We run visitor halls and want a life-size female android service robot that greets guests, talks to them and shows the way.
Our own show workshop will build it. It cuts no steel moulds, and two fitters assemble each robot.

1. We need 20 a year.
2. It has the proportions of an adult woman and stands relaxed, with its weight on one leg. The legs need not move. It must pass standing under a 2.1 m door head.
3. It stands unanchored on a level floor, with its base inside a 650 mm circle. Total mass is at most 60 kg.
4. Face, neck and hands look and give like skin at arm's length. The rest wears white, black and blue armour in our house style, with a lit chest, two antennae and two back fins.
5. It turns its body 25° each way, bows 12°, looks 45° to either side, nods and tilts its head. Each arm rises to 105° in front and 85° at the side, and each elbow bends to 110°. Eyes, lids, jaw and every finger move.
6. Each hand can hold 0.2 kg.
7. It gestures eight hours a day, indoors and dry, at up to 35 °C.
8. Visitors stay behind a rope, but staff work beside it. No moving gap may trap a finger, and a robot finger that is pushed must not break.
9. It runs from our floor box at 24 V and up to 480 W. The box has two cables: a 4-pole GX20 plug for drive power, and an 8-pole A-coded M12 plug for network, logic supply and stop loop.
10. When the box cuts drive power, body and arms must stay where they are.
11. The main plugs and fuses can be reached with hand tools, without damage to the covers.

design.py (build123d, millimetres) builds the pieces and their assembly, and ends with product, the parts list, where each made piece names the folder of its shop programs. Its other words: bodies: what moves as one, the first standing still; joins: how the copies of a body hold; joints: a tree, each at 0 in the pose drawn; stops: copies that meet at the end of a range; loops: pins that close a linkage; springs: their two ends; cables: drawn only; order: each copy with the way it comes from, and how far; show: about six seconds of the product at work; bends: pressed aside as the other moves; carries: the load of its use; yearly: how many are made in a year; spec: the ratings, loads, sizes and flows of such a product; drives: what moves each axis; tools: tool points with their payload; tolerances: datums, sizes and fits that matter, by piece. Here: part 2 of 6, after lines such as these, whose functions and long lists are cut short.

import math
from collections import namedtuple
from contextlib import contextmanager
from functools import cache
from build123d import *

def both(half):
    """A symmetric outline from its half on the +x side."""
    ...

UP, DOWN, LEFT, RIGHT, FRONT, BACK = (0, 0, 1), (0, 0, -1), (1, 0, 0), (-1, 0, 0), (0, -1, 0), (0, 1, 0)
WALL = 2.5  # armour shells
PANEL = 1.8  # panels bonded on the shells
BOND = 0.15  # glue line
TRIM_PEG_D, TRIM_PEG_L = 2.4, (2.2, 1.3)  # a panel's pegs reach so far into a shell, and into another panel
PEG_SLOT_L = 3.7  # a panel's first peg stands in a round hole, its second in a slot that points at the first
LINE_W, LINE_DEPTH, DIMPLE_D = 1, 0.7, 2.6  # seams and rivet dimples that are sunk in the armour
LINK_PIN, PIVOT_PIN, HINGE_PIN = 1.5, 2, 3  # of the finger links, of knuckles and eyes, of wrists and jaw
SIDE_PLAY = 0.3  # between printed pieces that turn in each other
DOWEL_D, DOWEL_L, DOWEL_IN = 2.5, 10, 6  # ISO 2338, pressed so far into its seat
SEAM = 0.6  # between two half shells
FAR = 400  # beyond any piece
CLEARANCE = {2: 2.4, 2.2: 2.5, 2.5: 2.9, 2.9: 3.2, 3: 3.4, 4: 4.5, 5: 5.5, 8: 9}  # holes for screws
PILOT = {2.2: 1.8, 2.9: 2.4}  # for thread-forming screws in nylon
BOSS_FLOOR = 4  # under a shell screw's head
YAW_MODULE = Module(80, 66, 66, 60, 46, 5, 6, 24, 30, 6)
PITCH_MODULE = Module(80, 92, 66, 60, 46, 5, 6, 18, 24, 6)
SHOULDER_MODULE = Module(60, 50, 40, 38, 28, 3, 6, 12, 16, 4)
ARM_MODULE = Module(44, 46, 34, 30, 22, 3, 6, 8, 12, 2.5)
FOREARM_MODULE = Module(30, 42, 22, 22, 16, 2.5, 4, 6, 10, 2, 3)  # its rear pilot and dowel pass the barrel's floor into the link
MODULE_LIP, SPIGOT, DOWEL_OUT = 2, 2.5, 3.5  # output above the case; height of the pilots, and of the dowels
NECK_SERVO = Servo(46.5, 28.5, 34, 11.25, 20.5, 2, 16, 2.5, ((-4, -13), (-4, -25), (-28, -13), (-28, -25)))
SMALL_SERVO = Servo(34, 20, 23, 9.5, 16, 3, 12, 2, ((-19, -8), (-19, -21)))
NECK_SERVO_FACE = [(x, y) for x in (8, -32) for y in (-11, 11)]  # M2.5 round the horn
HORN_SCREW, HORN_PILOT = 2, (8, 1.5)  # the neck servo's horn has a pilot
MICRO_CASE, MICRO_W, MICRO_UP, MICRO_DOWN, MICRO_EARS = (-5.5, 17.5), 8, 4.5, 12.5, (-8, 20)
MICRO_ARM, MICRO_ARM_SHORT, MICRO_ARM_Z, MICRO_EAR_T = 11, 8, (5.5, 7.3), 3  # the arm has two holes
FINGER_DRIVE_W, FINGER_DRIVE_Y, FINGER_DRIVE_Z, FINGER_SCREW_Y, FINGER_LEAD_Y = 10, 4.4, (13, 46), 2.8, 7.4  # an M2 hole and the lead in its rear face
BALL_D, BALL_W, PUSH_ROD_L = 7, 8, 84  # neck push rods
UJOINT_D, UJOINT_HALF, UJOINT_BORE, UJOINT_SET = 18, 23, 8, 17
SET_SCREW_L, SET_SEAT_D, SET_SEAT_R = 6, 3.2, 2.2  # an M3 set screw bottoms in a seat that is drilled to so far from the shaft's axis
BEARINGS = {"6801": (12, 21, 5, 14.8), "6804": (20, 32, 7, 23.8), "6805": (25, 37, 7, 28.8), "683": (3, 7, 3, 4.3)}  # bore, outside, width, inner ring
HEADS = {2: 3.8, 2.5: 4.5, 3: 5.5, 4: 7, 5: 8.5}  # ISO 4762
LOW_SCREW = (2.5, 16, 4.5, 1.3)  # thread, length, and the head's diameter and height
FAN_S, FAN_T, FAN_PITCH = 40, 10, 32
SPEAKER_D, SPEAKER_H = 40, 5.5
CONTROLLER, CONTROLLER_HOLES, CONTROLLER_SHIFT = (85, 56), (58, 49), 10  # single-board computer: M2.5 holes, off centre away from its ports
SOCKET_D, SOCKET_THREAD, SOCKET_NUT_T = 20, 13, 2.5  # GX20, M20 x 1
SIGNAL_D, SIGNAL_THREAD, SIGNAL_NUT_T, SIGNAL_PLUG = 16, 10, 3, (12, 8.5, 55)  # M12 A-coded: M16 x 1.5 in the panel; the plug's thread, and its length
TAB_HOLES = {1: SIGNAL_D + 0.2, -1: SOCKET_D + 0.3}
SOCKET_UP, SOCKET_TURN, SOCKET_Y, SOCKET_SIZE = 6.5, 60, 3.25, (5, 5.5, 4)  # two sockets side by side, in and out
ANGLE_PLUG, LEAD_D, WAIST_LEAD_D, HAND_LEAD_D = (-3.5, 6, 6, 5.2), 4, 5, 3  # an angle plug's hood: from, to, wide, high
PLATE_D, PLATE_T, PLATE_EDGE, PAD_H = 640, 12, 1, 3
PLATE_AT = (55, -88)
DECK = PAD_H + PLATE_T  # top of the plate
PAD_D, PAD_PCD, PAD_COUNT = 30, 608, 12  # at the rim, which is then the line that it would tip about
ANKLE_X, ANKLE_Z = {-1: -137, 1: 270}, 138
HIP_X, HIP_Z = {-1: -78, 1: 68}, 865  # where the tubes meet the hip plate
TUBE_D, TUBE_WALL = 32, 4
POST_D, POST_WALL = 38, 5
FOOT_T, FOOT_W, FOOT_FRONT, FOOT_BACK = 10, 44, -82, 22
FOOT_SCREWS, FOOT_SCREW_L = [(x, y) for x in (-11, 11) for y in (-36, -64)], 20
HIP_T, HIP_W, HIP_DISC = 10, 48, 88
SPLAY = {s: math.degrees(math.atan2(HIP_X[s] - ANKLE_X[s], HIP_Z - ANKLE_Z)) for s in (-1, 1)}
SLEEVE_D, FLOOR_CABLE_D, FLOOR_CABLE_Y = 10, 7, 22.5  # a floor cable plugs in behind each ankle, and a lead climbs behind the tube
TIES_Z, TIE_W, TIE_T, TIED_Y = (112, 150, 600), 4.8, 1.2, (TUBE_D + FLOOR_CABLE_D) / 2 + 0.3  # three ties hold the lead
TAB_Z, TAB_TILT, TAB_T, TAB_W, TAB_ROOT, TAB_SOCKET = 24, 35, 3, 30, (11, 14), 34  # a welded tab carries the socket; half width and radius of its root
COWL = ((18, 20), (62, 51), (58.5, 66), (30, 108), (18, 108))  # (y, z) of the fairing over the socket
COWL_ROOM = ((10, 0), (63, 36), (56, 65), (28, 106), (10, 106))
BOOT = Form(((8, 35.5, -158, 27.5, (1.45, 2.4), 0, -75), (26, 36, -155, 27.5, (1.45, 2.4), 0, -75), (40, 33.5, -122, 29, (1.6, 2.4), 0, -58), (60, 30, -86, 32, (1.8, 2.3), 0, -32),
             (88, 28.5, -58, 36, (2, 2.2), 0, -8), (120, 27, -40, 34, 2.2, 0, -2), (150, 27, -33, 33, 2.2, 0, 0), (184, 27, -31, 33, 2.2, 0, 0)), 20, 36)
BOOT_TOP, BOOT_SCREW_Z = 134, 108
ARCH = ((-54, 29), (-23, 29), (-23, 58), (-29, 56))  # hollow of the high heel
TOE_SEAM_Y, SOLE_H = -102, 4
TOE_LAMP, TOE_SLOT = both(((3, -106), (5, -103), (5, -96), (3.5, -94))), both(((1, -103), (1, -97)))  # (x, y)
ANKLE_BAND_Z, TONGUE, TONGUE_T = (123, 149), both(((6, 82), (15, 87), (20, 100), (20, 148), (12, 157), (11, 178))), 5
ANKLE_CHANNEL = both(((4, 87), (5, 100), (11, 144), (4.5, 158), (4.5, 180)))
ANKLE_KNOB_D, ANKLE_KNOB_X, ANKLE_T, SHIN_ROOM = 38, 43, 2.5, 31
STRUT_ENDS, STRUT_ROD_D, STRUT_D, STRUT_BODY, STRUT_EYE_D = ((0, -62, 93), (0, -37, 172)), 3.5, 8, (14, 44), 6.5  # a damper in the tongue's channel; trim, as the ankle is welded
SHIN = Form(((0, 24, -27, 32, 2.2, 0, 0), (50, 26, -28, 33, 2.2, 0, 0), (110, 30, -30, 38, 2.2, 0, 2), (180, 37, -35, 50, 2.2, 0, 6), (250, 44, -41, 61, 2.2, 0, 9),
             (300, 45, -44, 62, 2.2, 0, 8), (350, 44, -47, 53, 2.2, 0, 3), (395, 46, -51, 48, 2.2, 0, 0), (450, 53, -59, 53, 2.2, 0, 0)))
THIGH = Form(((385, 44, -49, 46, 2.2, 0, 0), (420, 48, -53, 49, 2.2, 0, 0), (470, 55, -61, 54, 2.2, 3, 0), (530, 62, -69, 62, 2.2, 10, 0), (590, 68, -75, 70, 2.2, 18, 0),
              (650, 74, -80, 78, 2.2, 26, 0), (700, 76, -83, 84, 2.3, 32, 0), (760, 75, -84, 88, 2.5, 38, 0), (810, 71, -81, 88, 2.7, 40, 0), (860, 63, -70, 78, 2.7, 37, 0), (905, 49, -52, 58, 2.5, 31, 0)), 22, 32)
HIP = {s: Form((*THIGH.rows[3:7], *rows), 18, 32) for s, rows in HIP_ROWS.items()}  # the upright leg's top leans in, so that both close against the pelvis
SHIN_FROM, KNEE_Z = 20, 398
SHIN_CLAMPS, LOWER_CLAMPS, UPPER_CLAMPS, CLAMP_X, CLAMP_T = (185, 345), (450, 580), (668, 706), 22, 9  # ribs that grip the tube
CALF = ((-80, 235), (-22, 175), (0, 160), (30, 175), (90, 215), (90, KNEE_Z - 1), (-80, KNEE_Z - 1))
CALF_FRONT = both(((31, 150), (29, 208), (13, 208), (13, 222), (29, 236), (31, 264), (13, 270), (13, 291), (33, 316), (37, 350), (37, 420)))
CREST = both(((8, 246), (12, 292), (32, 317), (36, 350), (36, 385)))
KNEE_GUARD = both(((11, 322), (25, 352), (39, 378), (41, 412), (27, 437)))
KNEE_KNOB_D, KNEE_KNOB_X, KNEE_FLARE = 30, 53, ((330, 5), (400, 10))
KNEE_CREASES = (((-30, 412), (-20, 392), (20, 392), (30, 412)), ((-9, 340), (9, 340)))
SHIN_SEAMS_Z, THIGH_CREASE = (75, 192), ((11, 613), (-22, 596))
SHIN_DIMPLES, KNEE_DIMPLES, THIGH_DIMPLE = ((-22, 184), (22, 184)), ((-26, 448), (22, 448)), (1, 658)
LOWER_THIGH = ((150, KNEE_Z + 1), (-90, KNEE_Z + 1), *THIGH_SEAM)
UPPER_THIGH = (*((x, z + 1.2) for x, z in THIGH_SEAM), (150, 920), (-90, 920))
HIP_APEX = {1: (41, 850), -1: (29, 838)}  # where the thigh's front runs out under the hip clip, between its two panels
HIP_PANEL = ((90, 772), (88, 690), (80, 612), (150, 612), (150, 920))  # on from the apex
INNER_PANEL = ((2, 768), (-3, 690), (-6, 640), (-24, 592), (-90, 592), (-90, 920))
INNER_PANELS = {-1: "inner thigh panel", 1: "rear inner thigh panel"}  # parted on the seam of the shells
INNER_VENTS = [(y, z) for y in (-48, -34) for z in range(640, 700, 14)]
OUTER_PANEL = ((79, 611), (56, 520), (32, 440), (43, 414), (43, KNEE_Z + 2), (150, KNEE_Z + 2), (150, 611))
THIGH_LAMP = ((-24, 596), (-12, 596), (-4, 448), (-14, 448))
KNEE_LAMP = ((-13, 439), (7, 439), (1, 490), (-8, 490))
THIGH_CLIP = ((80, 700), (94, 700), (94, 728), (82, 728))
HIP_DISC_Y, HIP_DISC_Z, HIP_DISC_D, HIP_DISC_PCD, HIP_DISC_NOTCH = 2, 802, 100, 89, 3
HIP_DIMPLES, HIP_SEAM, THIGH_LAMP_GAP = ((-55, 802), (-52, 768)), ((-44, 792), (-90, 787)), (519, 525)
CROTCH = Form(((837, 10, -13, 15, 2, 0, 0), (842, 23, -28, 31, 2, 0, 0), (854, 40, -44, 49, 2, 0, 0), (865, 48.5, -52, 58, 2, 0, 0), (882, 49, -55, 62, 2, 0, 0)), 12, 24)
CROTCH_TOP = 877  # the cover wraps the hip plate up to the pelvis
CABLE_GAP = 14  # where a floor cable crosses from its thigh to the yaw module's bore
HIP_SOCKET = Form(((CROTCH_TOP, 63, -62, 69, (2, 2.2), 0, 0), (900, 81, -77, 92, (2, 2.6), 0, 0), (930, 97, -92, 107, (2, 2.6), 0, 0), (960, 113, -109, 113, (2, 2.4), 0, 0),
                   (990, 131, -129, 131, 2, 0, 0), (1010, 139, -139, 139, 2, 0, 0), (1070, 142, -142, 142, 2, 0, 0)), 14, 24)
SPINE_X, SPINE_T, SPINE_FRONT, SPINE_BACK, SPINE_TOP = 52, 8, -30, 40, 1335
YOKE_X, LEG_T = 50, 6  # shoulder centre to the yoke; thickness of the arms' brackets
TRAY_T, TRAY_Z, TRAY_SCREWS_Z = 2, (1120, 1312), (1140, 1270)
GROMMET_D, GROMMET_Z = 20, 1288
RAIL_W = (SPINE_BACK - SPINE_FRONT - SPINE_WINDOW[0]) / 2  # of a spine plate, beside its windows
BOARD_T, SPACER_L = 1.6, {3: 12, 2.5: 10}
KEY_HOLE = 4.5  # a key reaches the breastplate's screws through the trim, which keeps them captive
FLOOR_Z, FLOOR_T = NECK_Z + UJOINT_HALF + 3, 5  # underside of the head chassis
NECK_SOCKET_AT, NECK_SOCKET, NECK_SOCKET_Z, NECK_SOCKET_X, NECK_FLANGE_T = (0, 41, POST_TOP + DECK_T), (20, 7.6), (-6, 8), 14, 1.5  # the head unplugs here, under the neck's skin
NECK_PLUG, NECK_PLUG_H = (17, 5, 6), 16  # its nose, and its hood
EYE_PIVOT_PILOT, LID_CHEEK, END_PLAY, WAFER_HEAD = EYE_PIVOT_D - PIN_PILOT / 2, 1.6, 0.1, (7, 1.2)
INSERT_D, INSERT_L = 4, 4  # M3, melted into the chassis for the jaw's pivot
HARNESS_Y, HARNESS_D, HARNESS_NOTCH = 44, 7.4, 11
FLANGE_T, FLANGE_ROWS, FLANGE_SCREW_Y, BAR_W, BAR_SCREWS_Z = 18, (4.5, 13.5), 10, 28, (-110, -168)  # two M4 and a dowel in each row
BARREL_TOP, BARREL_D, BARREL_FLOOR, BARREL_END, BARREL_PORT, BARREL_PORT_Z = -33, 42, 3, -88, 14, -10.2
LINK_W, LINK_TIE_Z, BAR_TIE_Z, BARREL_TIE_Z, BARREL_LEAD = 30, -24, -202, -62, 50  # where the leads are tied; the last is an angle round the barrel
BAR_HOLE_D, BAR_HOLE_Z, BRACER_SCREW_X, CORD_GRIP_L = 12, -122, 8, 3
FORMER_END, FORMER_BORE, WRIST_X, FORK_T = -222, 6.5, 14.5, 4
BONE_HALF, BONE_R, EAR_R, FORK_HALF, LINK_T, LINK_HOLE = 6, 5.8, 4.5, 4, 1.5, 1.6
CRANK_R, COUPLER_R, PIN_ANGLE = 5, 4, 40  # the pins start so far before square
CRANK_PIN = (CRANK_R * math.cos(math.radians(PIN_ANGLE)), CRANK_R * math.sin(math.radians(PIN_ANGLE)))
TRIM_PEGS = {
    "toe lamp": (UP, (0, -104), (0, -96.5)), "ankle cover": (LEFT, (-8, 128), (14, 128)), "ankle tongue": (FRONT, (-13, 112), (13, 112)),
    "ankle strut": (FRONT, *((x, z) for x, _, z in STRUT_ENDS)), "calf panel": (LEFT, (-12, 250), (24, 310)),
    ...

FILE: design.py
# ---------------------------------------------------------------- sculpted bodies and the zones that cut them


def even(rows, count):
    """Sections at even steps on curves that pass through the rows without overshoot."""
    rows = [(*r[:4], *(r[4] if isinstance(r[4], tuple) else (r[4], r[4])), r[5] if len(r) > 5 else 0, r[6] if len(r) > 6 else (r[2] + r[3]) / 2) for r in rows]
    steps = [math.hypot(b[0] - a[0], max(abs(v - u) for u, v in zip(a[1:4], b[1:4]))) for a, b in zip(rows, rows[1:])]
    rates = [[(v - u) / h for u, v in zip(a, b)] for a, b, h in zip(rows, rows[1:], steps)]
    slopes = [rates[0], *([2 * p * q / (p + q) if p * q > 0 else 0 for p, q in zip(a, b)] for a, b in zip(rates, rates[1:])), rates[-1]]
    out = []
    for i in range(count):
        s, k = i * sum(steps) / (count - 1), 0
        while k < len(steps) - 1 and s > steps[k]:
            s, k = s - steps[k], k + 1
        t, h = s / steps[k], steps[k]
        out.append([(1 + 2 * t) * (1 - t) ** 2 * a + t * (1 - t) ** 2 * h * p + t * t * (3 - 2 * t) * b + t * t * (t - 1) * h * q for a, b, p, q in zip(rows[k], rows[k + 1], slopes[k], slopes[k + 1])])
    return out


def along(table, key):
    """The values of a table between two of its rows, which begin with their keys."""
    for a, b in zip(table, table[1:]):
        if key <= b[0] or b is table[-1]:
            t = min(max((key - a[0]) / (b[0] - a[0]), 0), 1)
            return [u + (v - u) * t for u, v in zip(a[1:], b[1:])]


def section(form, row):
    """Points round one section, from the back, closer together in front if the form crowds them."""
    z, half, front, back, n_front, n_back, x, mid = row
    points = []
    for k in range(form.points):
        t = math.pi * ((2 * k + 1) / form.points - 1)
        t -= form.crowd * math.sin(t)
        across, ahead = math.sin(t), math.cos(t)
        n, depth = (n_front, mid - front) if ahead > 0 else (n_back, back - mid)
        r = (abs(across) ** n + abs(ahead) ** n) ** (-1 / n)
        point = Vector(x + half * r * across, mid - depth * r * ahead, z)
        points.append(form.relief(point) if form.relief else point)
    return points


@cache
def contours(form):
    """Each section of the form: its points, their level normals, and how far the surface leans out at each."""
    rings, found = [section(form, row) for row in even(form.rows, form.levels)], []
    for i, ring in enumerate(rings):
        below, above = rings[max(i - 1, 0)], rings[min(i + 1, len(rings) - 1)]
        normals = [(ring[(k + 1) % len(ring)] - ring[k - 1]).cross(Vector(0, 0, 1)).normalized() for k in range(len(ring))]
        found.append((ring, normals, [(a - b).dot(n) / (a.Z - b.Z) for a, b, n in zip(above, below, normals)]))
    return found


@cache
def grown(form, grow):
    wires = []
    for ring, normals, slopes in contours(form):
        g = grow[1] + (grow[3] - grow[1]) * (ring[0].Z - grow[0]) / (grow[2] - grow[0]) if isinstance(grow, tuple) else grow
        mean = sum(slopes) / len(slopes)
        lift = -g * mean / math.hypot(1, mean)
        points = [p + n * (g * math.hypot(1, s) + s * lift) + Vector(0, 0, lift) for p, n, s in zip(ring, normals, slopes)]
        wires.append(Wire([Edge.make_spline(points, periodic=True, parameters=list(range(len(points) + 1)))]))
    return Solid.make_loft(wires)


def hull(form, grow=0):
    """The form as a solid, grown square to its surface; (z0, grow0, z1, grow1) lets it flare."""
    return grown(form, grow)


def flipped(outline, side):
    return tuple((side * x, z) for x, z in outline)


def stroke(line, width):
    """The outline of a narrow band along a line of points."""
    points = [Vector(*p) for p in line]
    ways = [(points[min(k + 1, len(points) - 1)] - p).normalized() if k == 0 else (p - points[k - 1]).normalized() for k, p in enumerate(points)]
    sides = [(a + b).normalized().cross(Vector(0, 0, width / 2)) for a, b in zip(ways, ways[1:] + ways[-1:])]
    return tuple((p.X, p.Y) for p in [p + s for p, s in zip(points, sides)] + [p - s for p, s in zip(points, sides)][::-1])


def front_zone(outline, y0=-FAR, y1=0):
    """A prism along y on an outline of (x, z)."""
    return Solid.extrude(Face(Wire.make_polygon([(x, y0, z) for x, z in outline])), (0, y1 - y0, 0))


def side_zone(outline, x0=-FAR, x1=FAR):
    """A prism along x on an outline of (y, z)."""
    return Solid.extrude(Face(Wire.make_polygon([(x0, y, z) for y, z in outline])), (x1 - x0, 0, 0))


def bevel_zone(outline, y0, y1, shrink):
    """A front zone that narrows about its middle from y0 to y1, for a pad with sloping edges."""
    xs, zs = zip(*outline)
    x0, z0, wide, high = (min(xs) + max(xs)) / 2, (min(zs) + max(zs)) / 2, max(xs) - min(xs), max(zs) - min(zs)
    rims = [[(x0 + (x - x0) * (1 - 2 * s / wide), y, z0 + (z - z0) * (1 - 2 * s / high)) for x, z in outline] for y, s in ((y0, 0), (y1, shrink))]
    return Solid.make_loft([Wire.make_polygon(rim) for rim in rims], ruled=True)


def block(x0, x1, y0, y1, z0, z1):
    return Solid.make_box(abs(x1 - x0), abs(y1 - y0), abs(z1 - z0), Plane((min(x0, x1), min(y0, y1), min(z0, z1))))


def between(z0, z1):
    return block(-FAR, FAR, -FAR, FAR, z0, z1)


def rod(start, end, d):
    start, end = Vector(start), Vector(end)
    return Solid.make_cylinder(d / 2, (end - start).length, Plane(start, z_dir=end - start))


def ball(centre, r):
    """A sphere with its poles along x."""
    return Solid.make_sphere(r, Plane(centre, x_dir=(0, 1, 0), z_dir=(1, 0, 0)))


def half_space(face):
    """What belongs to the front (-1) or the back (+1) half shell."""
    return block(-FAR, FAR, face * SEAM / 2, face * FAR, -FAR, 5 * FAR)


def cut(*solids):
    add(list(solids), mode=Mode.SUBTRACT)


def keep(*zones):
    for zone in zones:
        add(zone, mode=Mode.INTERSECT)


def layer(form, inner, outer, *zones, bosses=()):
    """The wall between two offsets of a form, within the zones, with bosses on its inside."""
    with BuildPart() as wall:
        add(hull(form, outer))
        keep(*zones)
        cut(hull(form, inner).cut(*bosses) if bosses else hull(form, inner))
    return wall.part


@cache
def spot(body, way, u, v):
    """The place on a body that is seen from that way at (u, v); its z stands square on the surface, and its x is level."""
    out = Vector(way)
    through = Vector(0, u, v) if out.X else Vector(u, 0, v) if out.Y else Vector(u, v, 0)
    point, normal = max(body.find_intersection_points(Axis(through, out)), key=lambda hit: hit[0].dot(out))
    normal = normal if normal.dot(out) > 0 else -normal
    return facing(point, normal, Vector(UP).cross(normal))


def trim_peg(long):
    r = TRIM_PEG_D / 2
    return turned(((0, -long), (r - 0.3, -long), (r, 0.3 - long), (r, 8), (0, 8)))


def peg_hole():
    return rod((0, 0, -7), (0, 0, 7), TRIM_PEG_D + SIDE_PLAY)


def peg_slot():
    """It lies along x: it keeps a panel from turning, and takes up the shrinkage between its pegs."""
    with BuildPart() as slot:
        with BuildSketch(Plane.XY.offset(-7)):
            SlotOverall(PEG_SLOT_L, TRIM_PEG_D + SIDE_PLAY)
        extrude(amount=14)
    return slot.part.solid()


def peg_seats(way, first, second):
    """The hole and the slot for two pegs that come from that way."""
    line = (second.position - first.position).project_to_plane(Plane((0, 0, 0), z_dir=way))
    return first * peg_hole(), facing(second.position, way, line) * peg_slot()


def peg_places(body, name):
    way, *spots = TRIM_PEGS[name]
    return [facing(spot(body, way, u, v).position, way) for u, v in spots]


def trim_pegs(body, name, on_panel=False):
    """The pegs of that panel, where it lies on the body."""
    return [place * trim_peg(TRIM_PEG_L[on_panel]) for place in peg_places(body, name)]


def peg_holes(body, *names):
    return [seat for name in names for seat in peg_seats(TRIM_PEGS[name][0], *peg_places(body, name))]


def mirrored(solids):
    """They and their fellows on the right side."""
    return [*solids, *(solid.mirror(Plane.YZ) for solid in solids)]


def dimples(body, way, *spots):
    return [spot(body, way, u, v) * rod((0, 0, -LINE_DEPTH), (0, 0, 2), DIMPLE_D) for u, v in spots]


def patch(place, outline, z0, z1):
    """A small prism that stands at a place on a surface."""
    return place * Solid.extrude(Face(Wire.make_polygon([(x, y, z0) for x, y in outline])), (0, 0, z1 - z0))


def flare(ends, more=0):
    """How a form is grown, from two heights and the thickness at each."""
    (z0, t0), (z1, t1) = ends
    return (z0, t0 + more, z1, t1 + more)


def panel(form, name, *zones, on=0, thick=PANEL):
    """A panel that is pegged and bonded on the form, or on another panel that stands so high."""
    return layer(form, on + BOND, on + thick, *zones, bosses=trim_pegs(hull(form, on), name, on > 0))


def boss(x, y, z, face, screw):
    """A post from a frame's face at y out to the front or back shell."""
    return rod((x, y, z), (x, face * FAR, z), 2 * screw + 4)


def boss_hole(x, y, z, face, screw):
    """Its screw hole, and the counterbore that the driver goes down."""
    return [rod((x, y - face, z), (x, face * FAR, z), CLEARANCE[screw]), rod((x, y + face * BOSS_FLOOR, z), (x, face * FAR, z), 1.75 * screw + 1)]


def sided(part, side):
    """The left piece as it is, or mirrored for the right."""
    if side > 0:
        return part
    with BuildPart() as right:
        add(part)
        mirror(about=Plane.YZ, mode=Mode.REPLACE)
    return right.part


def circle_of(pcd, count):
    return [(pcd / 2 * math.cos(a), pcd / 2 * math.sin(a)) for a in (math.pi * (2 * k + 1) / count for k in range(count))]


def facing(at, way, x=None):
    """A place whose z points that way."""
    return Plane(at, x_dir=x, z_dir=way).location


def turned(profile):
    """A body of revolution about z from (r, z) corners."""
    with BuildPart() as part:
        with BuildSketch(Plane.XZ):
            Polygon(*profile, align=None)
        revolve(axis=Axis.Z)
    return part.part


# ---------------------------------------------------------------- bought parts


def cap_screw(d, length):
    r = HEADS[d] / 2
    with BuildPart() as screw:
        add(turned(((0, -length), (0.38 * d, -length), (d / 2, 0.12 * d - length), (d / 2, 0), (r, 0), (r, 0.9 * d), (r - 0.08 * d, d), (0, d))))
        with BuildSketch(Plane.XY.offset(d)):
            RegularPolygon(0.4 * d, 6, major_radius=False)
        extrude(amount=-0.55 * d, mode=Mode.SUBTRACT)
    return screw.part


def tapping_screw(d, length):
    r, h = 0.95 * d, 0.83 * d
    with BuildPart() as screw:
        add(turned(((0, -length), (0.1 * d, -length), (d / 2, 0.8 * d - length), (d / 2, 0), (r, 0), (r, 0.58 * h), (0.66 * r, h), (0, h))))
        cut(block(-0.5 * d, 0.5 * d, -0.1 * d, 0.1 * d, 0.45 * h, h), block(-0.1 * d, 0.1 * d, -0.5 * d, 0.5 * d, 0.45 * h, h))
    return screw.part


def make_foot_screw():
    with BuildPart() as screw:
        add(turned(((0, -FOOT_SCREW_L), (3.2, -FOOT_SCREW_L), (4, 0.8 - FOOT_SCREW_L), (4, -4.96), (8.96, 0), (0, 0))))
        with BuildSketch():
            RegularPolygon(2.5, 6, major_radius=False)
        extrude(amount=-3.5, mode=Mode.SUBTRACT)
    return screw.part


def make_wafer_screw():
    r, high = WAFER_HEAD[0] / 2, WAFER_HEAD[1]
    with BuildPart() as screw:
        add(turned(((0, -4), (1.15, -4), (1.5, -3.64), (1.5, 0), (r, 0), (r, high - 0.4), (r - 0.6, high), (0, high))))
        with BuildSketch(Plane.XY.offset(high)):
            RegularPolygon(0.75, 6, major_radius=False)
        extrude(amount=-1.5, mode=Mode.SUBTRACT)
    return screw.part


def make_low_head_screw():
    """Its head passes under the elbow's ribs."""
    d, length, head, high = LOW_SCREW
    with BuildPart() as screw:
        add(turned(((0, -length), (d / 2, -length), (d / 2, 0), (head / 2, 0), (head / 2, high - 0.2), (head / 2 - 0.2, high), (0, high))))
        with BuildSketch(Plane.XY.offset(high)):
            RegularPolygon(0.75, 6, major_radius=False)
        extrude(amount=-1.1, mode=Mode.SUBTRACT)
    return screw.part


def make_set_screw():
    with BuildPart() as screw:
        add(turned(((0, -SET_SCREW_L), (1.15, -SET_SCREW_L), (1.5, 0.36 - SET_SCREW_L), (1.5, 0), (0, 0))))
        with BuildSketch():
            RegularPolygon(0.75, 6, major_radius=False)
        extrude(amount=-2, mode=Mode.SUBTRACT)
    return screw.part


def headed_pin(d, length):
    return turned(((0, -length), (d / 2 - 0.2, -length), (d / 2, 0.3 - length), (d / 2, 0), (0.85 * d, 0), (0.85 * d, 0.4 * d), (0, 0.4 * d)))


def make_wrist_pin():
    """Knurled under its head, where the palm's cheek grips it; the plain end runs in the servo's bush."""
    with BuildPart() as pin:
        add(headed_pin(HINGE_PIN, 12))
        add(rod((0, 0, 0), (0, 0, 0.5 - FORK_T), HINGE_PIN + 0.06))
    return pin.part


def knurled_pin(d, length):
    return turned(((0, 0), (d / 2 - 0.15, 0), (d / 2, 0.3), (d / 2, length - 0.3), (d / 2 - 0.15, length), (0, length)))


def dowel(d, length, lead=0.25):
    return turned(((0, 0), (d / 2 - lead, 0), (d / 2, lead), (d / 2, length - lead), (d / 2 - lead, length), (0, length)))


def make_dowel():
    return dowel(DOWEL_D, DOWEL_L)


def ring(bore, outside, width):
    return turned(((bore / 2, 0), (outside / 2, 0), (outside / 2, width), (bore / 2, width)))


def raceway(name, r):
    width = BEARINGS[name][2]
    return (r, 0.3 * width), (r - 0.1 * width, 0.4 * width), (r - 0.1 * width, 0.6 * width), (r, 0.7 * width)


def inner_ring(name):
    bore, _, width, shoulder = BEARINGS[name]
    return turned(((bore / 2, 0), (shoulder / 2, 0), *raceway(name, shoulder / 2), (shoulder / 2, width), (bore / 2, width)))


def outer_ring(name):
    _, outside, width, shoulder = BEARINGS[name]
    r, R = shoulder / 2 + 0.05, outside / 2
    lip = R - (R - r) * 0.45
    return turned(((r, 0.3), (lip, 0.3), (lip, 0), (R, 0), (R, width), (lip, width), (lip, width - 0.3), (r, width - 0.3), *reversed(raceway(name, r))))


def make_jaw_insert():
    return turned(((1.5, -INSERT_L), (INSERT_D / 2, -INSERT_L), (INSERT_D / 2, 0), (1.5, 0)))


def make_rubber_pad():
    return turned(((0, -PAD_H), (0.42 * PAD_D, -PAD_H), (PAD_D / 2, 0), (0, 0)))


def tapped(points, z0, z1, d):
    return [((x, y, z0), (x, y, z1), d) for x, y in points]


def module_threads(m, output):
    depth = 3 * m.screw
    return tapped(circle_of(m.out_pcd, m.count), 0, -depth, m.screw) if output else tapped(circle_of(m.rear_pcd, m.count), -m.length, depth - m.length, m.screw)


def socket_place(m, k, toward=1):
    """One of a module's two sockets: z points out of it, and x toward the output (1) or the rear (-1)."""
    return facing((m.d / 2, k * SOCKET_Y, SOCKET_UP - m.length), LEFT, (0, 0, toward))


def plug_nose():
    long, wide, deep = SOCKET_SIZE
    return block(-long / 2, long / 2, -wide / 2, wide / 2, -deep, 0)


def make_module_plug():
    """Its lead leaves along x, close over the module's case."""
    back, front, wide, high = ANGLE_PLUG
    with BuildPart() as body:
        add([plug_nose(), block(back, front, -wide / 2, wide / 2, 0, high)])
    return body.part


def make_neck_socket():
    """Its flange lies under z = 0."""
    low, high = NECK_SOCKET_Z
    with BuildPart() as body:
        with BuildSketch(Plane.XY.offset(low)):
            Rectangle(*NECK_SOCKET)
        extrude(amount=high - low)
        with BuildSketch():
            SlotCenterToCenter(2 * NECK_SOCKET_X, NECK_SOCKET[1])
            with GridLocations(2 * NECK_SOCKET_X, 0, 2, 1):
                Circle(CLEARANCE[2.2] / 2, mode=Mode.SUBTRACT)
        extrude(amount=-NECK_FLANGE_T)
        with BuildSketch(Plane.XY.offset(high)):
            Rectangle(*NECK_PLUG[:2])
        extrude(amount=-NECK_PLUG[2], mode=Mode.SUBTRACT)
    return body.part


def make_neck_plug():
    """z = 0 is the face that meets the socket."""
    with BuildPart() as body:
        with BuildSketch():
            RectangleRounded(*NECK_SOCKET, 2)
        extrude(amount=NECK_PLUG_H)
        with BuildSketch():
            Rectangle(*NECK_PLUG[:2])
        extrude(amount=-NECK_PLUG[2])
    return body.part


def module_case(m):
    r, tube, well, seam, end = m.d / 2, m.bore / 2 + 1.1, -3 * m.screw - 2.2, -0.7 * m.length, -m.length - SPIGOT - m.rear_more
    with BuildPart() as case:
        add(turned(((tube, end), (m.pilot / 2 - 0.32, end), (m.pilot / 2 - 0.02, end + 0.3), (m.pilot / 2 - 0.02, -m.length), (r - 1, -m.length), (r, 1 - m.length),
                    (r, seam - 0.5), (r - 0.5, seam), (r, seam + 0.5), (r, -MODULE_LIP - 1), (r - 1, -MODULE_LIP), (m.out_d / 2 + 0.1, -MODULE_LIP), (m.out_d / 2 + 0.1, well), (tube, well))))
        add(Pos(m.rear_pcd / 2, 0, -m.length - DOWEL_OUT - m.rear_more) * dowel(m.dowel - 0.01, 2 * DOWEL_OUT + m.rear_more))
        cut(*(rod(*t) for t in module_threads(m, False)))
        cut(*(socket_place(m, k) * plug_nose() for k in (-1, 1)))  # keyed sockets: 24 V and CAN, in and out
    return case.part


def module_output(m):
    bore, pilot, flange = m.bore / 2, m.pilot / 2 - 0.02, -3 * m.screw - 2
    with BuildPart() as output:
        add(turned(((bore, -m.length), (bore + 1, -m.length), (bore + 1, flange), (m.out_d / 2, flange), (m.out_d / 2, 0), (pilot, 0), (pilot, SPIGOT - 0.3), (pilot - 0.3, SPIGOT), (bore, SPIGOT))))
        add(Pos(m.out_pcd / 2, 0, -DOWEL_OUT) * dowel(m.dowel - 0.01, 2 * DOWEL_OUT))
        cut(*(rod(*t) for t in module_threads(m, True)))
    return output.part


def servo_threads(s):
    sides = [((x, k * s.width / 2, z), (x, k * (s.width / 2 - 5), z), s.screw) for x, z in s.side_holes for k in (-1, 1)]
    return sides + (tapped(NECK_SERVO_FACE, -s.horn_t, -s.horn_t - 7, s.screw) if s is NECK_SERVO else [])


def horn_threads(s):
    return tapped(circle_of(s.horn_pcd, 4), 0, -4.5, HORN_SCREW)


def servo_case(s):
    with BuildPart() as case:
        with BuildSketch(Plane.XY.offset(-s.horn_t)):
            with Locations((s.nose - s.length / 2, 0)):
                RectangleRounded(s.length, s.width, 1.5)
        extrude(amount=-s.height)
        cut(rod((0, 0, 0), (0, 0, -5.7), s.horn_d + 0.2), *(rod(*t) for t in servo_threads(s)))
        cut(rod((0, 0, -s.horn_t - s.height), (0, 0, 6 - s.horn_t - s.height), 3.05))  # idler bush
        cut(block(s.nose - s.length, s.nose - s.length + 3, -4, 4, -s.height / 2 - 5, -s.height / 2))  # bus socket
    return case.part


def servo_horn(s):
    with BuildPart() as horn:
        with BuildSketch():
            Circle(s.horn_d / 2)
        extrude(amount=-5.5)
        if s is NECK_SERVO:
            add(Pos(0, 0, -HORN_PILOT[1]) * dowel(HORN_PILOT[0] - 0.02, 2 * HORN_PILOT[1]))
        cut(*(rod(*t) for t in horn_threads(s)))
    return horn.part


def micro_threads():
    return tapped([(x, 0) for x in MICRO_EARS], 0, -MICRO_EAR_T, 2)


def make_micro_servo():
    with BuildPart() as case:
        add(block(*MICRO_CASE, -MICRO_W / 2, MICRO_W / 2, -MICRO_DOWN, MICRO_UP))
        add(block(MICRO_EARS[0] - 2.3, MICRO_EARS[1] + 2.3, -MICRO_W / 2, MICRO_W / 2, -MICRO_EAR_T, 0))
        cut(rod((0, 0, MICRO_UP), (0, 0, 1), 4.1), *(rod(*t) for t in micro_threads()))
    return case.part


def make_micro_servo_arm():
    with BuildPart() as arm:
        with BuildSketch(Plane.XY.offset(MICRO_ARM_Z[0])):
            Circle(3)
            SlotCenterPoint((MICRO_ARM / 2, 0), (MICRO_ARM, 0), 4.4)
            with Locations((MICRO_ARM, 0), (MICRO_ARM_SHORT, 0)):
                Circle(1, mode=Mode.SUBTRACT)
        extrude(amount=MICRO_ARM_Z[1] - MICRO_ARM_Z[0])
        add(rod((0, 0, 1.2), (0, 0, MICRO_ARM_Z[0]), 4))
    return arm.part


def finger_servo_threads():
    return tapped([(0, FINGER_SCREW_Y)], FINGER_DRIVE_Z[1], FINGER_DRIVE_Z[1] - 4.5, 2)


def make_finger_servo():
    with BuildPart() as case:
        with BuildSketch(Plane.XY.offset(FINGER_DRIVE_Z[0])):
            with Locations((0, FINGER_DRIVE_Y)):
                RectangleRounded(FINGER_DRIVE_W, FINGER_DRIVE_W, 3)
        extrude(amount=FINGER_DRIVE_Z[1] - FINGER_DRIVE_Z[0])
        cut(rod((0, FINGER_DRIVE_Y, 0), (0, FINGER_DRIVE_Y, 28.5), 3.06), *(rod(*t) for t in finger_servo_threads()))
    return case.part


def make_finger_servo_rod():
    y, z = CRANK_PIN
    with BuildPart() as slider:
        add(rod((0, FINGER_DRIVE_Y, 8.5), (0, FINGER_DRIVE_Y, 26.5), 3))
        with BuildSketch(Plane.YZ.offset(-LINK_T / 2)):
            with Locations((FINGER_DRIVE_Y, z)):
                RectangleRounded(5, 4.4, 1.2)
                SlotOverall(CRANK_R - y + 2.3, 2.06, mode=Mode.SUBTRACT)
            with Locations((FINGER_DRIVE_Y, z + 4)):
                Rectangle(2.4, 4.4)
        extrude(amount=LINK_T)
    return slider.part


def make_push_rod():
    with BuildPart() as link:
        add(rod((0, 0, 4.2), (0, 0, PUSH_ROD_L - 4.2), 2.8))
        for z in (0, PUSH_ROD_L):
            add(rod((-1.6, 0, z), (1.6, 0, z), 10.4))
            cut(ball((0, 0, z), BALL_D / 2 + 0.04))
    return link.part


def make_rod_ball():
    with BuildPart() as sphere:
        Sphere(BALL_D / 2)
        Cylinder(2.1, BALL_W)
        Hole(1.55)
    return sphere.part


def ujoint_threads():
    return [((0, UJOINT_D / 2, -UJOINT_SET), (0, UJOINT_BORE / 2, -UJOINT_SET), 3)]


def make_universal_joint_yoke():
    with BuildPart() as yoke:
        add(rod((0, 0, -UJOINT_HALF), (0, 0, -9), UJOINT_D))
        with BuildSketch(Plane.YZ.offset(-UJOINT_D / 2)):
            SlotCenterPoint((0, -6), (0, 0), 6.4)
        extrude(amount=UJOINT_D)
        keep(rod((0, 0, -UJOINT_HALF), (0, 0, 9), UJOINT_D))
        cut(block(-6, 6, -9, 9, -9, 9), rod((-10, 0, 0), (10, 0, 0), 3.06), rod((0, 0, -UJOINT_HALF), (0, 0, -12), UJOINT_BORE), rod((0, 0, -UJOINT_SET), (0, 10, -UJOINT_SET), 3))
    return yoke.part


def make_universal_joint_cross():
    with BuildPart() as cross:
        Box(6, 6, 6)
        for way in (Vector(1, 0, 0), Vector(0, 1, 0)):
            add([rod(way * -8.4, way * 8.4, 3), rod(way * -5.95, way * 5.95, 4.4)])
    return cross.part


def make_loudspeaker():
    r = SPEAKER_D / 2
    return turned(((0, -1.5), (6, -1.5), (r - 2.6, -0.7), (r - 2.6, 0), (r, 0), (r, -1.5), (16.3, -3), (8.5, -3), (8.5, -SPEAKER_H), (0, -SPEAKER_H)))


def make_fan():
    with BuildPart() as fan:
        with BuildSketch():
            RectangleRounded(FAN_S, FAN_S, 3)
            Circle(18.7, mode=Mode.SUBTRACT)
            Circle(10.5)
            with PolarLocations(14.5, 7):
                Rectangle(10.5, 1.5, rotation=25)
            with GridLocations(FAN_PITCH, FAN_PITCH, 2, 2):
                Circle(1.75, mode=Mode.SUBTRACT)
        extrude(amount=FAN_T)
    return fan.part


def controller_holes():
    return [(x, y + CONTROLLER_SHIFT) for x, y in corners(CONTROLLER_HOLES[::-1])]


def make_motion_controller():
    end = -CONTROLLER[0] / 2
    with BuildPart() as computer:
        with BuildSketch():
            RectangleRounded(*CONTROLLER[::-1], 3)
            with Locations(*controller_holes()):
                Circle(1.35, mode=Mode.SUBTRACT)
        extrude(amount=BOARD_T)
        add([block(-12, 12, -2, 22, BOARD_T, 10), block(-26, 26, end - 2, end + 18, BOARD_T, 15), block(-15, 15, -end - 9, -end - 1, BOARD_T, 10)])  # heat sink, ports, bus and audio plugs
    return computer.part


def spacer_threads(d):
    return [((0, 0, 0), (0, 0, SPACER_L[d]), d)]


def make_board_spacer():
    return panel_nut(3, HEADS[3], SPACER_L[3])


def make_controller_spacer():
    return panel_nut(2.5, 5, SPACER_L[2.5])


def grommet(bore, hole, wall, lip=2):
    """z = 0 is the middle of the wall."""
    r, t = hole / 2, wall / 2
    return turned(((bore / 2, -t - 2), (r + lip - 1, -t - 2), (r + lip, -t), (r, -t), (r, t), (r + lip, t), (r + lip - 1, t + 2), (bore / 2, t + 2)))

def make_grommet():
    return grommet(GROMMET_D - 4, GROMMET_D, TRAY_T)


def make_bar_grommet():
    return grommet(BAR_HOLE_D - 4, BAR_HOLE_D, LEG_T, lip=0.8)


def make_head_grommet():
    return grommet(HARNESS_D, HARNESS_NOTCH, FLOOR_T)


def make_cable_bush():
    """Grips the lead where it enters a shoulder module's bore; z = 0 is under its flange."""
    lead, mouth, r = LEAD_D / 2 - 0.1, SHOULDER_MODULE.bore / 2, SHOULDER_MODULE.pilot / 2 + 0.2
    return turned(((lead, -3), (r - 0.5, -3), (r, -2.5), (r, 0), (r + 1.3, 0), (r + 1.3, 1), (mouth, 1), (lead, -1.8)))


def make_cord_grip():
    """Grips the hand's lead at each end of the forearm module's bore."""
    lead, r = HAND_LEAD_D / 2 - 0.1, FOREARM_MODULE.pilot / 2 + 0.1
    return turned(((lead, 0), (r - 0.4, 0), (r, 0.4), (r, CORD_GRIP_L), (r - 1, CORD_GRIP_L), (lead, 1.2)))


def tie(*rounds):
    """A cable tie drawn tight round (x, y, radius) of each lead and corner, which are given counter-clockwise."""
    ways = [Vector(x1 - x0, y1 - y0).normalized().rotate(Axis.Z, -math.degrees(math.acos((r0 - r1) / math.hypot(x1 - x0, y1 - y0)))) for (x0, y0, r0), (x1, y1, r1) in zip(rounds, rounds[1:] + rounds[:1])]
    with BuildPart() as strap:
        with BuildSketch():
            for grow, mode in ((TIE_T, Mode.ADD), (0, Mode.SUBTRACT)):
                ends = [[Vector(x, y) + way * (r + grow) for way in (ways[k - 1], ways[k])] for k, (x, y, r) in enumerate(rounds)]
                with BuildLine():
                    for k, (start, end) in enumerate(ends):
                        run = Line(ends[k - 1][1], start)
                        if start != end:
                            TangentArc(start, end, tangent=run % 1)
                make_face(mode=mode)
            x, y, r = rounds[0]
            with Locations(Pos(Vector(x, y) + ways[0] * (r + 2)) * Rot(0, 0, math.degrees(math.atan2(ways[0].Y, ways[0].X))) * Pos(0, 2.5)):
                Rectangle(3, 5)  # head
        extrude(amount=TIE_W / 2, both=True)
    return strap.part


def module_tie(m, *leads):
    """Round a module's case, and the leads (socket, diameter) that run along it."""
    return tie((0, 0, m.d / 2), *((math.sqrt(((m.d + d) / 2) ** 2 - SOCKET_Y ** 2), k * SOCKET_Y, d / 2) for k, d in leads))


def flat_tie(wide, thick, *leads):
    """Round a flat bar, and the leads (x, diameter) on its +y face."""
    x, y = wide / 2, thick / 2
    return tie((x, y, 0), *((at, y + d / 2, d / 2) for at, d in leads), (-x, y, 0), (-x, -y, 0), (x, -y, 0))


def make_yaw_tie():
    return module_tie(YAW_MODULE, (1, LEAD_D))


def make_pitch_tie():
    return module_tie(PITCH_MODULE, (-1, LEAD_D), (1, WAIST_LEAD_D))


def make_roll_tie():
    return module_tie(SHOULDER_MODULE, (1, LEAD_D))


def make_twist_tie():
    return module_tie(ARM_MODULE, (1, LEAD_D))


def make_front_spine_tie():
    return flat_tie(RAIL_W, SPINE_T, (0, FLOOR_CABLE_D))


def make_rear_spine_tie():
    return flat_tie(RAIL_W, SPINE_T, (0, WAIST_LEAD_D))


def make_link_tie():
    return flat_tie(LINK_W, LEG_T, (LEAD_D - LINK_W / 2, LEAD_D))


def make_bar_tie():
    return flat_tie(BAR_W, LEG_T, (LEAD_D / 2, LEAD_D), (-LEAD_D / 2, LEAD_D))


def make_barrel_tie():
    return tie((0, 0, BARREL_D / 2), ((BARREL_D + LEAD_D) / 2, 0, LEAD_D / 2))


def make_cable_tie():
    """Drawn tight round a leg tube and its cable."""
    with BuildPart() as tie:
        with BuildSketch():
            for grow, mode in ((TIE_T, Mode.ADD), (0, Mode.SUBTRACT)):
                r, R = TIED_Y - TUBE_D / 2 + grow, TUBE_D / 2 + grow
                slope = math.asin((R - r) / TIED_Y)
                Circle(R, mode=mode)
                with Locations((0, TIED_Y)):
                    Circle(r, mode=mode)
                Polygon(*both(((R * math.cos(slope), R * math.sin(slope)), (r * math.cos(slope), TIED_Y + r * math.sin(slope)))), align=None, mode=mode)
            with Locations((0, -TUBE_D / 2 - 2.2)):
                Rectangle(6, 3.6)  # head
        extrude(amount=TIE_W / 2, both=True)
    return tie.part


def make_cable_socket():
    """Its flange lies on z = 0 and its thread passes the panel toward -z."""
    r = SOCKET_D / 2
    return turned(((0, -6), (r - 1.5, -6), (r - 1.5, -SOCKET_THREAD), (r, -SOCKET_THREAD), (r, 0), (r + 1.5, 0), (r + 1.5, 2.5), (r - 1, 2.5), (r - 1, 8), (0, 8)))


def panel_nut(d, flats, thick):
    with BuildPart() as nut:
        with BuildSketch():
            RegularPolygon(flats / 2, 6, major_radius=False)
            Circle(d / 2, mode=Mode.SUBTRACT)
        extrude(amount=thick)
    return nut.part


def make_socket_nut():
    return panel_nut(SOCKET_D, 23, SOCKET_NUT_T)


def make_signal_socket():
    """Its flange lies on z = 0 and its thread passes the panel toward -z."""
    r, (d, deep, _) = SIGNAL_D / 2, SIGNAL_PLUG
    return turned(((0, deep + 0.5 - SIGNAL_THREAD), (d / 2, deep + 0.5 - SIGNAL_THREAD), (d / 2, -SIGNAL_THREAD), (r, -SIGNAL_THREAD), (r, 0), (r + 2, 0), (r + 2, 4), (6, 4), (6, 13), (0, 13)))


def make_signal_nut():
    return panel_nut(SIGNAL_D, 19, SIGNAL_NUT_T)


def make_signal_plug():
    """z = 0 is the face that meets the socket."""
    d, deep, length = SIGNAL_PLUG
    return turned(((0, deep - length), (6, deep - length), (8, 12 + deep - length), (10, 14 + deep - length), (10, -11), (9, -10), (9, 0), (d / 2, 0), (d / 2, deep), (0, deep)))


def make_cable_plug():
    r = SOCKET_D / 2
    return turned(((0, -32), (7, -32), (r - 1, -22), (r - 1, -15), (r + 1.5, -15), (r + 1.5, -6), (r, -6), (r, -SOCKET_THREAD), (r - 1.6, -SOCKET_THREAD), (r - 1.6, -6.2), (0, -6.2)))


def make_waist_yaw_module():
    return module_case(YAW_MODULE)


def make_waist_yaw_output():
    return module_output(YAW_MODULE)


def make_waist_pitch_module():
    return module_case(PITCH_MODULE)


def make_waist_pitch_output():
    return module_output(PITCH_MODULE)


def make_shoulder_module():
    return module_case(SHOULDER_MODULE)


def make_shoulder_output():
    return module_output(SHOULDER_MODULE)


def make_arm_module():
    return module_case(ARM_MODULE)


def make_arm_output():
    return module_output(ARM_MODULE)


def make_forearm_module():
    return module_case(FOREARM_MODULE)


def make_forearm_output():
    return module_output(FOREARM_MODULE)


def make_neck_servo():
    return servo_case(NECK_SERVO)


def make_neck_servo_horn():
    return servo_horn(NECK_SERVO)


def make_small_servo():
    return servo_case(SMALL_SERVO)


def make_small_servo_horn():
    return servo_horn(SMALL_SERVO)


def make_wrist_servo():
    return servo_case(SMALL_SERVO)


def make_wrist_servo_horn():
    return servo_horn(SMALL_SERVO)


# ---------------------------------------------------------------- plate, stand and legs


def plate_holes():
    return [(ANKLE_X[s] + x - PLATE_AT[0], y - PLATE_AT[1]) for s in (-1, 1) for x, y in FOOT_SCREWS]


def make_floor_plate():
    with BuildPart() as plate:
        with BuildSketch():
            Circle(PLATE_D / 2)
        extrude(amount=PLATE_T)
        chamfer(plate.edges().sort_by(Axis.Z)[-1], PLATE_EDGE)
        with Locations(*(facing((x, y, 0), (0, 0, -1)) for x, y in plate_holes())):
            CounterSinkHole(CLEARANCE[8] / 2, 9, counter_sink_angle=90)  # ISO 10642 M8
    return plate.part


def make_foot_plate():
    with BuildPart() as plate:
        with BuildSketch():
            with Locations((0, (FOOT_FRONT + FOOT_BACK) / 2)):
                SlotOverall(FOOT_BACK - FOOT_FRONT, FOOT_W, rotation=90)
            with Locations(*FOOT_SCREWS):
                Circle(4, mode=Mode.SUBTRACT)  # M8
            Circle(6, mode=Mode.SUBTRACT)  # vents the welded tubes
        extrude(amount=FOOT_T)
    return plate.part


def make_foot_post():
    with BuildPart() as post:
        with BuildSketch():
            Circle(POST_D / 2)
            Circle(POST_D / 2 - POST_WALL, mode=Mode.SUBTRACT)
        extrude(amount=ANKLE_Z - DECK - FOOT_T)
        z = BOOT_SCREW_Z - DECK - FOOT_T
        cut(rod((0, -POST_D, z), (0, POST_D, z), 4))  # M4 for the boot
    return post.part


def tube_length(side):
    return math.hypot(HIP_X[side] - ANKLE_X[side], HIP_Z - ANKLE_Z)


def leg_tube(side):
    with BuildPart() as tube:
        with BuildSketch(Plane.XY.offset(-TUBE_D)):
            Circle(TUBE_D / 2)
            Circle(TUBE_D / 2 - TUBE_WALL, mode=Mode.SUBTRACT)
        extrude(amount=tube_length(side) + 2 * TUBE_D)
        keep(Rot(0, -SPLAY[side], 0) * block(-FAR, FAR, -FAR, FAR, 0, HIP_Z - ANKLE_Z))  # level mitres
    return tube.part


def socket_tab(side):
    """Its root is hollowed to the leaning tube; z = 0 is its underside."""
    half, radius = TAB_ROOT
    sag, r = radius - math.sqrt(radius ** 2 - half ** 2), TAB_W / 2
    with BuildPart() as tab:
        with BuildSketch():
            with BuildLine():
                Polyline((-r, TAB_SOCKET), (-r, 12), (-half, -sag))
                ThreePointArc((-half, -sag), (0, 0), (half, -sag))
                Polyline((half, -sag), (r, 12), (r, TAB_SOCKET))
                ThreePointArc((r, TAB_SOCKET), (0, TAB_SOCKET + r), (-r, TAB_SOCKET))
            make_face()
            with Locations((0, TAB_SOCKET)):
                Circle(TAB_HOLES[side] / 2, mode=Mode.SUBTRACT)
        extrude(amount=TAB_T)
    return tab.part


def make_left_socket_tab():
    return socket_tab(1)


def make_right_socket_tab():
    return socket_tab(-1)


def make_hip_plate():
    with BuildPart() as plate:
        with BuildSketch():
            with Locations(((HIP_X[1] + HIP_X[-1]) / 2, 0)):
                RectangleRounded(HIP_X[1] - HIP_X[-1] + HIP_W, HIP_W, 16)
            Circle(HIP_DISC / 2)
            flange_holes(YAW_MODULE, False, SOCKET_TURN)
        extrude(amount=HIP_T)
    return plate.part


def hip_bar(play):
    """The room that the hip plate takes between the thighs."""
    return block(-70, 70, -HIP_W / 2 - play, HIP_W / 2 + play, HIP_Z - play, CROTCH_TOP + 3)


def make_crotch_cover():
    with BuildPart() as cover:
        add(hull(CROTCH) & between(0, CROTCH_TOP))
        cut(hull(CROTCH, -WALL))
        cut(block(-FAR, FAR, -CABLE_GAP / 2, CABLE_GAP / 2, CROTCH.rows[1][0] - 1, HIP_Z), hip_bar(BOND))
    return cover.part


def boot_half(face):
    with BuildPart() as boot:
        seat = (0, face * POST_D / 2, BOOT_SCREW_Z, face, 4)
        add(layer(BOOT, -WALL, 0, block(-FAR, FAR, face * SEAM / 2, face * FAR, DECK + 0.3, BOOT_TOP), bosses=[boss(*seat)]))
        cut(*boss_hole(*seat), *mirrored(peg_holes(hull(BOOT), "ankle cover")))
        cut(layer(BOOT, -LINE_DEPTH, 2, between(DECK + SOLE_H, DECK + SOLE_H + LINE_W)))
        if face < 0:
            cut(side_zone(ARCH), *peg_holes(hull(BOOT), "toe lamp", "ankle tongue"))
            cut(layer(BOOT, -LINE_DEPTH, 2, block(-FAR, FAR, TOE_SEAM_Y - LINE_W / 2, TOE_SEAM_Y + LINE_W / 2, DECK + SOLE_H + 2 * LINE_W, 80)))
    return boot.part


def make_boot_toe():
    return boot_half(-1)


def make_boot_heel():
    return boot_half(1)


def make_toe_lamp():
    with BuildPart() as lamp:
        add(panel(BOOT, "toe lamp", patch(Location(), TOE_LAMP, DECK, BOOT_TOP)))
        cut(patch(Location(), TOE_SLOT, DECK, BOOT_TOP).cut(hull(BOOT, PANEL - LINE_DEPTH)))
    return lamp.part


def ankle_cover(side):
    """Half of the band round the ankle, with its knob."""
    r, top = ANKLE_KNOB_D / 2, ANKLE_KNOB_X
    with BuildPart() as knob:
        with BuildSketch(Plane.XZ) as section:
            Polygon((0, 16), (r, 16), (r, top), (9, top), (8, top - 1.5), (5, top - 1.5), (4, top), (0, top), align=None)
            fillet(section.vertices().group_by(Axis.X)[-1].sort_by(Axis.Y)[-1], 8)
        revolve(axis=Axis.Z)
    with BuildPart() as cover:
        add(hull(BOOT, ANKLE_T))
        keep(block(SEAM / 2, FAR, -FAR, FAR, *ANKLE_BAND_Z))
        add(facing((0, 0, ANKLE_Z - 3), LEFT) * knob.part)
        cut(hull(BOOT, BOND).cut(*trim_pegs(hull(BOOT), "ankle cover")))
        cut(block(0, TONGUE[2][0] + SEAM, -FAR, 0, 0, FAR), block(0, SHIN_ROOM, -FAR, FAR, ANKLE_BAND_Z[1], FAR))
    return sided(cover.part, side)


def make_ankle_tongue():
    with BuildPart() as tongue:
        add(panel(BOOT, "ankle tongue", front_zone(TONGUE), thick=TONGUE_T))
        cut(front_zone(ANKLE_CHANNEL).cut(hull(BOOT, PANEL)))
        cut(*peg_holes(hull(BOOT, PANEL), "ankle strut"))
    return tongue.part


def make_ankle_strut():
    foot, head = (Vector(end) for end in STRUT_ENDS)
    thin, thick, (start, end), floor = STRUT_ROD_D / 2, STRUT_D / 2, STRUT_BODY, hull(BOOT, PANEL)
    length = (head - foot).length
    with BuildPart() as strut:
        add(facing(foot, head - foot) * turned(((0, 0), (thin, 0), (thin, start - 2), (thick, start), (thick, end), (thin, end + 1), (thin, length), (0, length))))
        add([rod(at + Vector(0, -3.5, 0), at + Vector(0, 12, 0), STRUT_EYE_D) for at in (foot, head)])
        cut(hull(BOOT, PANEL + BOND).cut(*trim_pegs(floor, "ankle strut", True)))
    return strut.part


def leg_half(form, zone, clamps, face, for_pegs, *walls):
    """A half shell with ribs that grip the tube; screws from the back draw the two halves together."""
    ribs = [block(-CLAMP_X - 4, CLAMP_X + 4, -face, face * FAR, z - CLAMP_T / 2, z + CLAMP_T / 2) for z in clamps]
    with BuildPart() as shell:
        add(layer(form, -WALL, 0, zone & half_space(face), bosses=[*ribs, *walls]))
        holes = [rod((0, 0, clamps[0] - 20), (0, 0, clamps[-1] + 20), TUBE_D)]
        for x, z in ((x, z) for x in (-CLAMP_X, CLAMP_X) for z in clamps):
            holes += boss_hole(x, SEAM / 2, z, 1, 2.9) if face > 0 else [rod((x, 0, z), (x, -11, z), PILOT[2.9])]
        if face > 0:
            holes.append(block(-7, 7, 0, FLOOR_CABLE_Y + 7, clamps[0] - 6, clamps[-1] + 6))  # cable way
        cut(*holes, *for_pegs)
    return shell.part


def shin_half(face):
    return leg_half(SHIN, block(-FAR, FAR, -FAR, FAR, SHIN_FROM, KNEE_Z), SHIN_CLAMPS, face, mirrored(peg_holes(hull(SHIN), "calf panel")))


def make_shin_front():
    with BuildPart() as shell:
        add(shin_half(-1))
        cut(*peg_holes(hull(SHIN), "shin crest"), *dimples(hull(SHIN), FRONT, *SHIN_DIMPLES), *(layer(SHIN, -LINE_DEPTH, 2, between(z, z + LINE_W)) for z in SHIN_SEAMS_Z))
    return shell.part


def make_shin_back():
    half = TAB_W / 2 + 0.5
    with BuildPart() as shell:
        add(shin_half(1))
        add(side_zone(COWL, -half - WALL, half + WALL).cut(hull(SHIN, -1)))
        cut(side_zone(COWL_ROOM, -half, half))
    return shell.part


@cache
def calf_panel(side):
    if side < 0:
        return sided(calf_panel(1), side)
    with BuildPart() as calf:
        add(hull(SHIN, PANEL))
        keep(side_zone(CALF, SEAM / 2, FAR).cut(front_zone(CALF_FRONT)))
        add(facing((0, 2, KNEE_Z - 17), (1, 0, 0)) * turned(((0, 30), (KNEE_KNOB_D / 2, 30), (KNEE_KNOB_D / 2, KNEE_KNOB_X - 3), (KNEE_KNOB_D / 2 - 4, KNEE_KNOB_X), (0, KNEE_KNOB_X))))
        cut(hull(SHIN, BOND).cut(*trim_pegs(hull(SHIN), "calf panel")))
    return calf.part


def make_shin_crest():
    with BuildPart() as crest:
        add(panel(SHIN, "shin crest", front_zone(CREST)))
        cut(*peg_holes(hull(SHIN, PANEL), "knee guard"))
    return crest.part


def make_knee_guard():
    with BuildPart() as guard:
        add(layer(SHIN, PANEL + BOND, flare(KNEE_FLARE), bevel_zone(KNEE_GUARD, -22, -75, 7), bosses=trim_pegs(hull(SHIN, PANEL), "knee guard", True)))
        cut(*(front_zone(stroke(line, 2 * LINE_W)).cut(hull(SHIN, flare(KNEE_FLARE, -1))) for line in KNEE_CREASES))
    return guard.part


def thigh_place(side):
    """From the floor's frame to that of a left thigh which stands like the leg of that side."""
    return (Pos(side * ANKLE_X[side], 0, ANKLE_Z) * Rot(0, side * SPLAY[side], 0)).inverse()


def under_pelvis(part, side):
    """A thigh piece for that side, trimmed to the socket, the crotch cover and the hip plate."""
    with BuildPart() as piece:
        add(part)
        for room in (hull(HIP_SOCKET), hull(CROTCH, 2 * SEAM), hip_bar(SEAM), block(-50, 50, -CABLE_GAP / 2, CABLE_GAP / 2, HIP_Z - 44, HIP_Z)):
            cut(thigh_place(side) * room)
    return sided(piece.part, side)


@cache
def lower_thigh(face):
    with BuildPart() as shell:
        add(leg_half(THIGH, front_zone(LOWER_THIGH, -FAR, FAR), LOWER_CLAMPS, face, peg_holes(hull(THIGH), "outer thigh panel", "knee lamp")))
        if face < 0:
            cut(front_zone(stroke(THIGH_CREASE, LINE_W)).cut(hull(THIGH, -LINE_DEPTH)), *dimples(hull(THIGH), FRONT, *KNEE_DIMPLES))
    return shell.part


def hip_zone(outline, side, shift=0):
    """A front zone whose edge runs up to the apex of the thigh."""
    x, z = HIP_APEX[side]
    return front_zone(((x + shift, outline[-1][1]), (x + shift, z), *outline), -FAR, FAR)


def upper_thigh(face, side):
    skin = hull(HIP[side])
    holes = peg_holes(skin, INNER_PANELS[face], "hip panel") + dimples(skin, FRONT, THIGH_DIMPLE)
    return under_pelvis(leg_half(HIP[side], front_zone(UPPER_THIGH, -FAR, FAR), UPPER_CLAMPS, face, holes, thigh_place(side) * hull(HIP_SOCKET, 2)), side)


def hip_panel(side):
    form = HIP[side]
    face = hull(form, PANEL)
    with BuildPart() as hip:
        add(panel(form, "hip panel", hip_zone(HIP_PANEL, side)))
        cut(thigh_place(side) * hull(HIP_SOCKET))
        cut(*peg_holes(face, "hip disc", "thigh clip"), *dimples(face, LEFT, *HIP_DIMPLES))
        cut(side_zone(stroke(HIP_SEAM, LINE_W), 0, FAR).cut(hull(form, PANEL - LINE_DEPTH)))
    return sided(hip.part, side)


@cache
def outer_thigh_panel():
    with BuildPart() as outer:
        add(panel(THIGH, "outer thigh panel", front_zone(OUTER_PANEL, -FAR, FAR)))
        cut(*peg_holes(hull(THIGH, PANEL), "thigh lamp"))
    return outer.part


def inner_thigh_panel(face, side):
    with BuildPart() as inner:
        add(panel(HIP[side], INNER_PANELS[face], hip_zone(INNER_PANEL, side, -4) & half_space(face)))
        if face < 0:
            cut(*(rod((-90, y, z), (0, y, z), 4) for y, z in INNER_VENTS))
        else:
            cut(*(rod((-CLAMP_X, 0, z), (-CLAMP_X, FAR, z), KEY_HOLE) for z in UPPER_CLAMPS))
    return under_pelvis(inner.part, side)


def thigh_clip(side):
    return sided(panel(HIP[side], "thigh clip", front_zone(THIGH_CLIP), on=PANEL), side)


def hip_disc(side):
    form, ring = HIP[side], lambda d: rod((40, HIP_DISC_Y, HIP_DISC_Z), (FAR, HIP_DISC_Y, HIP_DISC_Z), d)
    with BuildPart() as disc:
        add(panel(form, "hip disc", ring(HIP_DISC_D), on=PANEL, thick=5))
        cut(ring(0.78 * HIP_DISC_D).cut(ring(0.66 * HIP_DISC_D)).cut(hull(form, 4)))
        cut(ring(0.42 * HIP_DISC_D).cut(hull(form, 4)))
        for a, b in ((HIP_DISC_D, HIP_DISC_NOTCH / 2), (HIP_DISC_NOTCH / 2, HIP_DISC_D)):  # four notches across the rim
            cut(block(60, FAR, HIP_DISC_Y - a, HIP_DISC_Y + a, HIP_DISC_Z - b, HIP_DISC_Z + b).cut(ring(0.72 * HIP_DISC_D)).cut(hull(form, 5)))
        cut(*dimples(hull(form, PANEL + 5), LEFT, *((HIP_DISC_Y + y, HIP_DISC_Z + z) for y, z in circle_of(HIP_DISC_PCD, 4))))
    return sided(disc.part, side)


@cache
def thigh_lamp():
    with BuildPart() as lamp:
        add(panel(THIGH, "thigh lamp", side_zone(THIGH_LAMP, 20, FAR), on=PANEL, thick=3))
        cut(between(*THIGH_LAMP_GAP).cut(hull(THIGH, PANEL + 1.4)))  # two bars on one back
    return lamp.part


@cache
def knee_lamp():
    return panel(THIGH, "knee lamp", front_zone(KNEE_LAMP))


def make_left_leg_tube():
    return leg_tube(1)


def make_right_leg_tube():
    return leg_tube(-1)


def make_left_ankle_cover():
    return ankle_cover(1)


def make_right_ankle_cover():
    return ankle_cover(-1)


def make_left_calf_panel():
    return calf_panel(1)


def make_right_calf_panel():
    return calf_panel(-1)


def make_left_lower_thigh_front():
    return sided(lower_thigh(-1), 1)


def make_right_lower_thigh_front():
    return sided(lower_thigh(-1), -1)


def make_left_lower_thigh_back():
    return sided(lower_thigh(1), 1)


def make_right_lower_thigh_back():
    return sided(lower_thigh(1), -1)


def make_left_upper_thigh_front():
    return upper_thigh(-1, 1)


def make_right_upper_thigh_front():
    return upper_thigh(-1, -1)


def make_left_upper_thigh_back():
    return upper_thigh(1, 1)


def make_right_upper_thigh_back():
    return upper_thigh(1, -1)


def make_left_hip_panel():
    return hip_panel(1)


def make_right_hip_panel():
    return hip_panel(-1)


def make_left_inner_thigh_panel():
    return inner_thigh_panel(-1, 1)


def make_left_rear_inner_thigh_panel():
    return inner_thigh_panel(1, 1)


def make_right_inner_thigh_panel():
    return inner_thigh_panel(-1, -1)


def make_right_rear_inner_thigh_panel():
    return inner_thigh_panel(1, -1)


def make_left_thigh_clip():
    return thigh_clip(1)


def make_right_thigh_clip():
    return thigh_clip(-1)
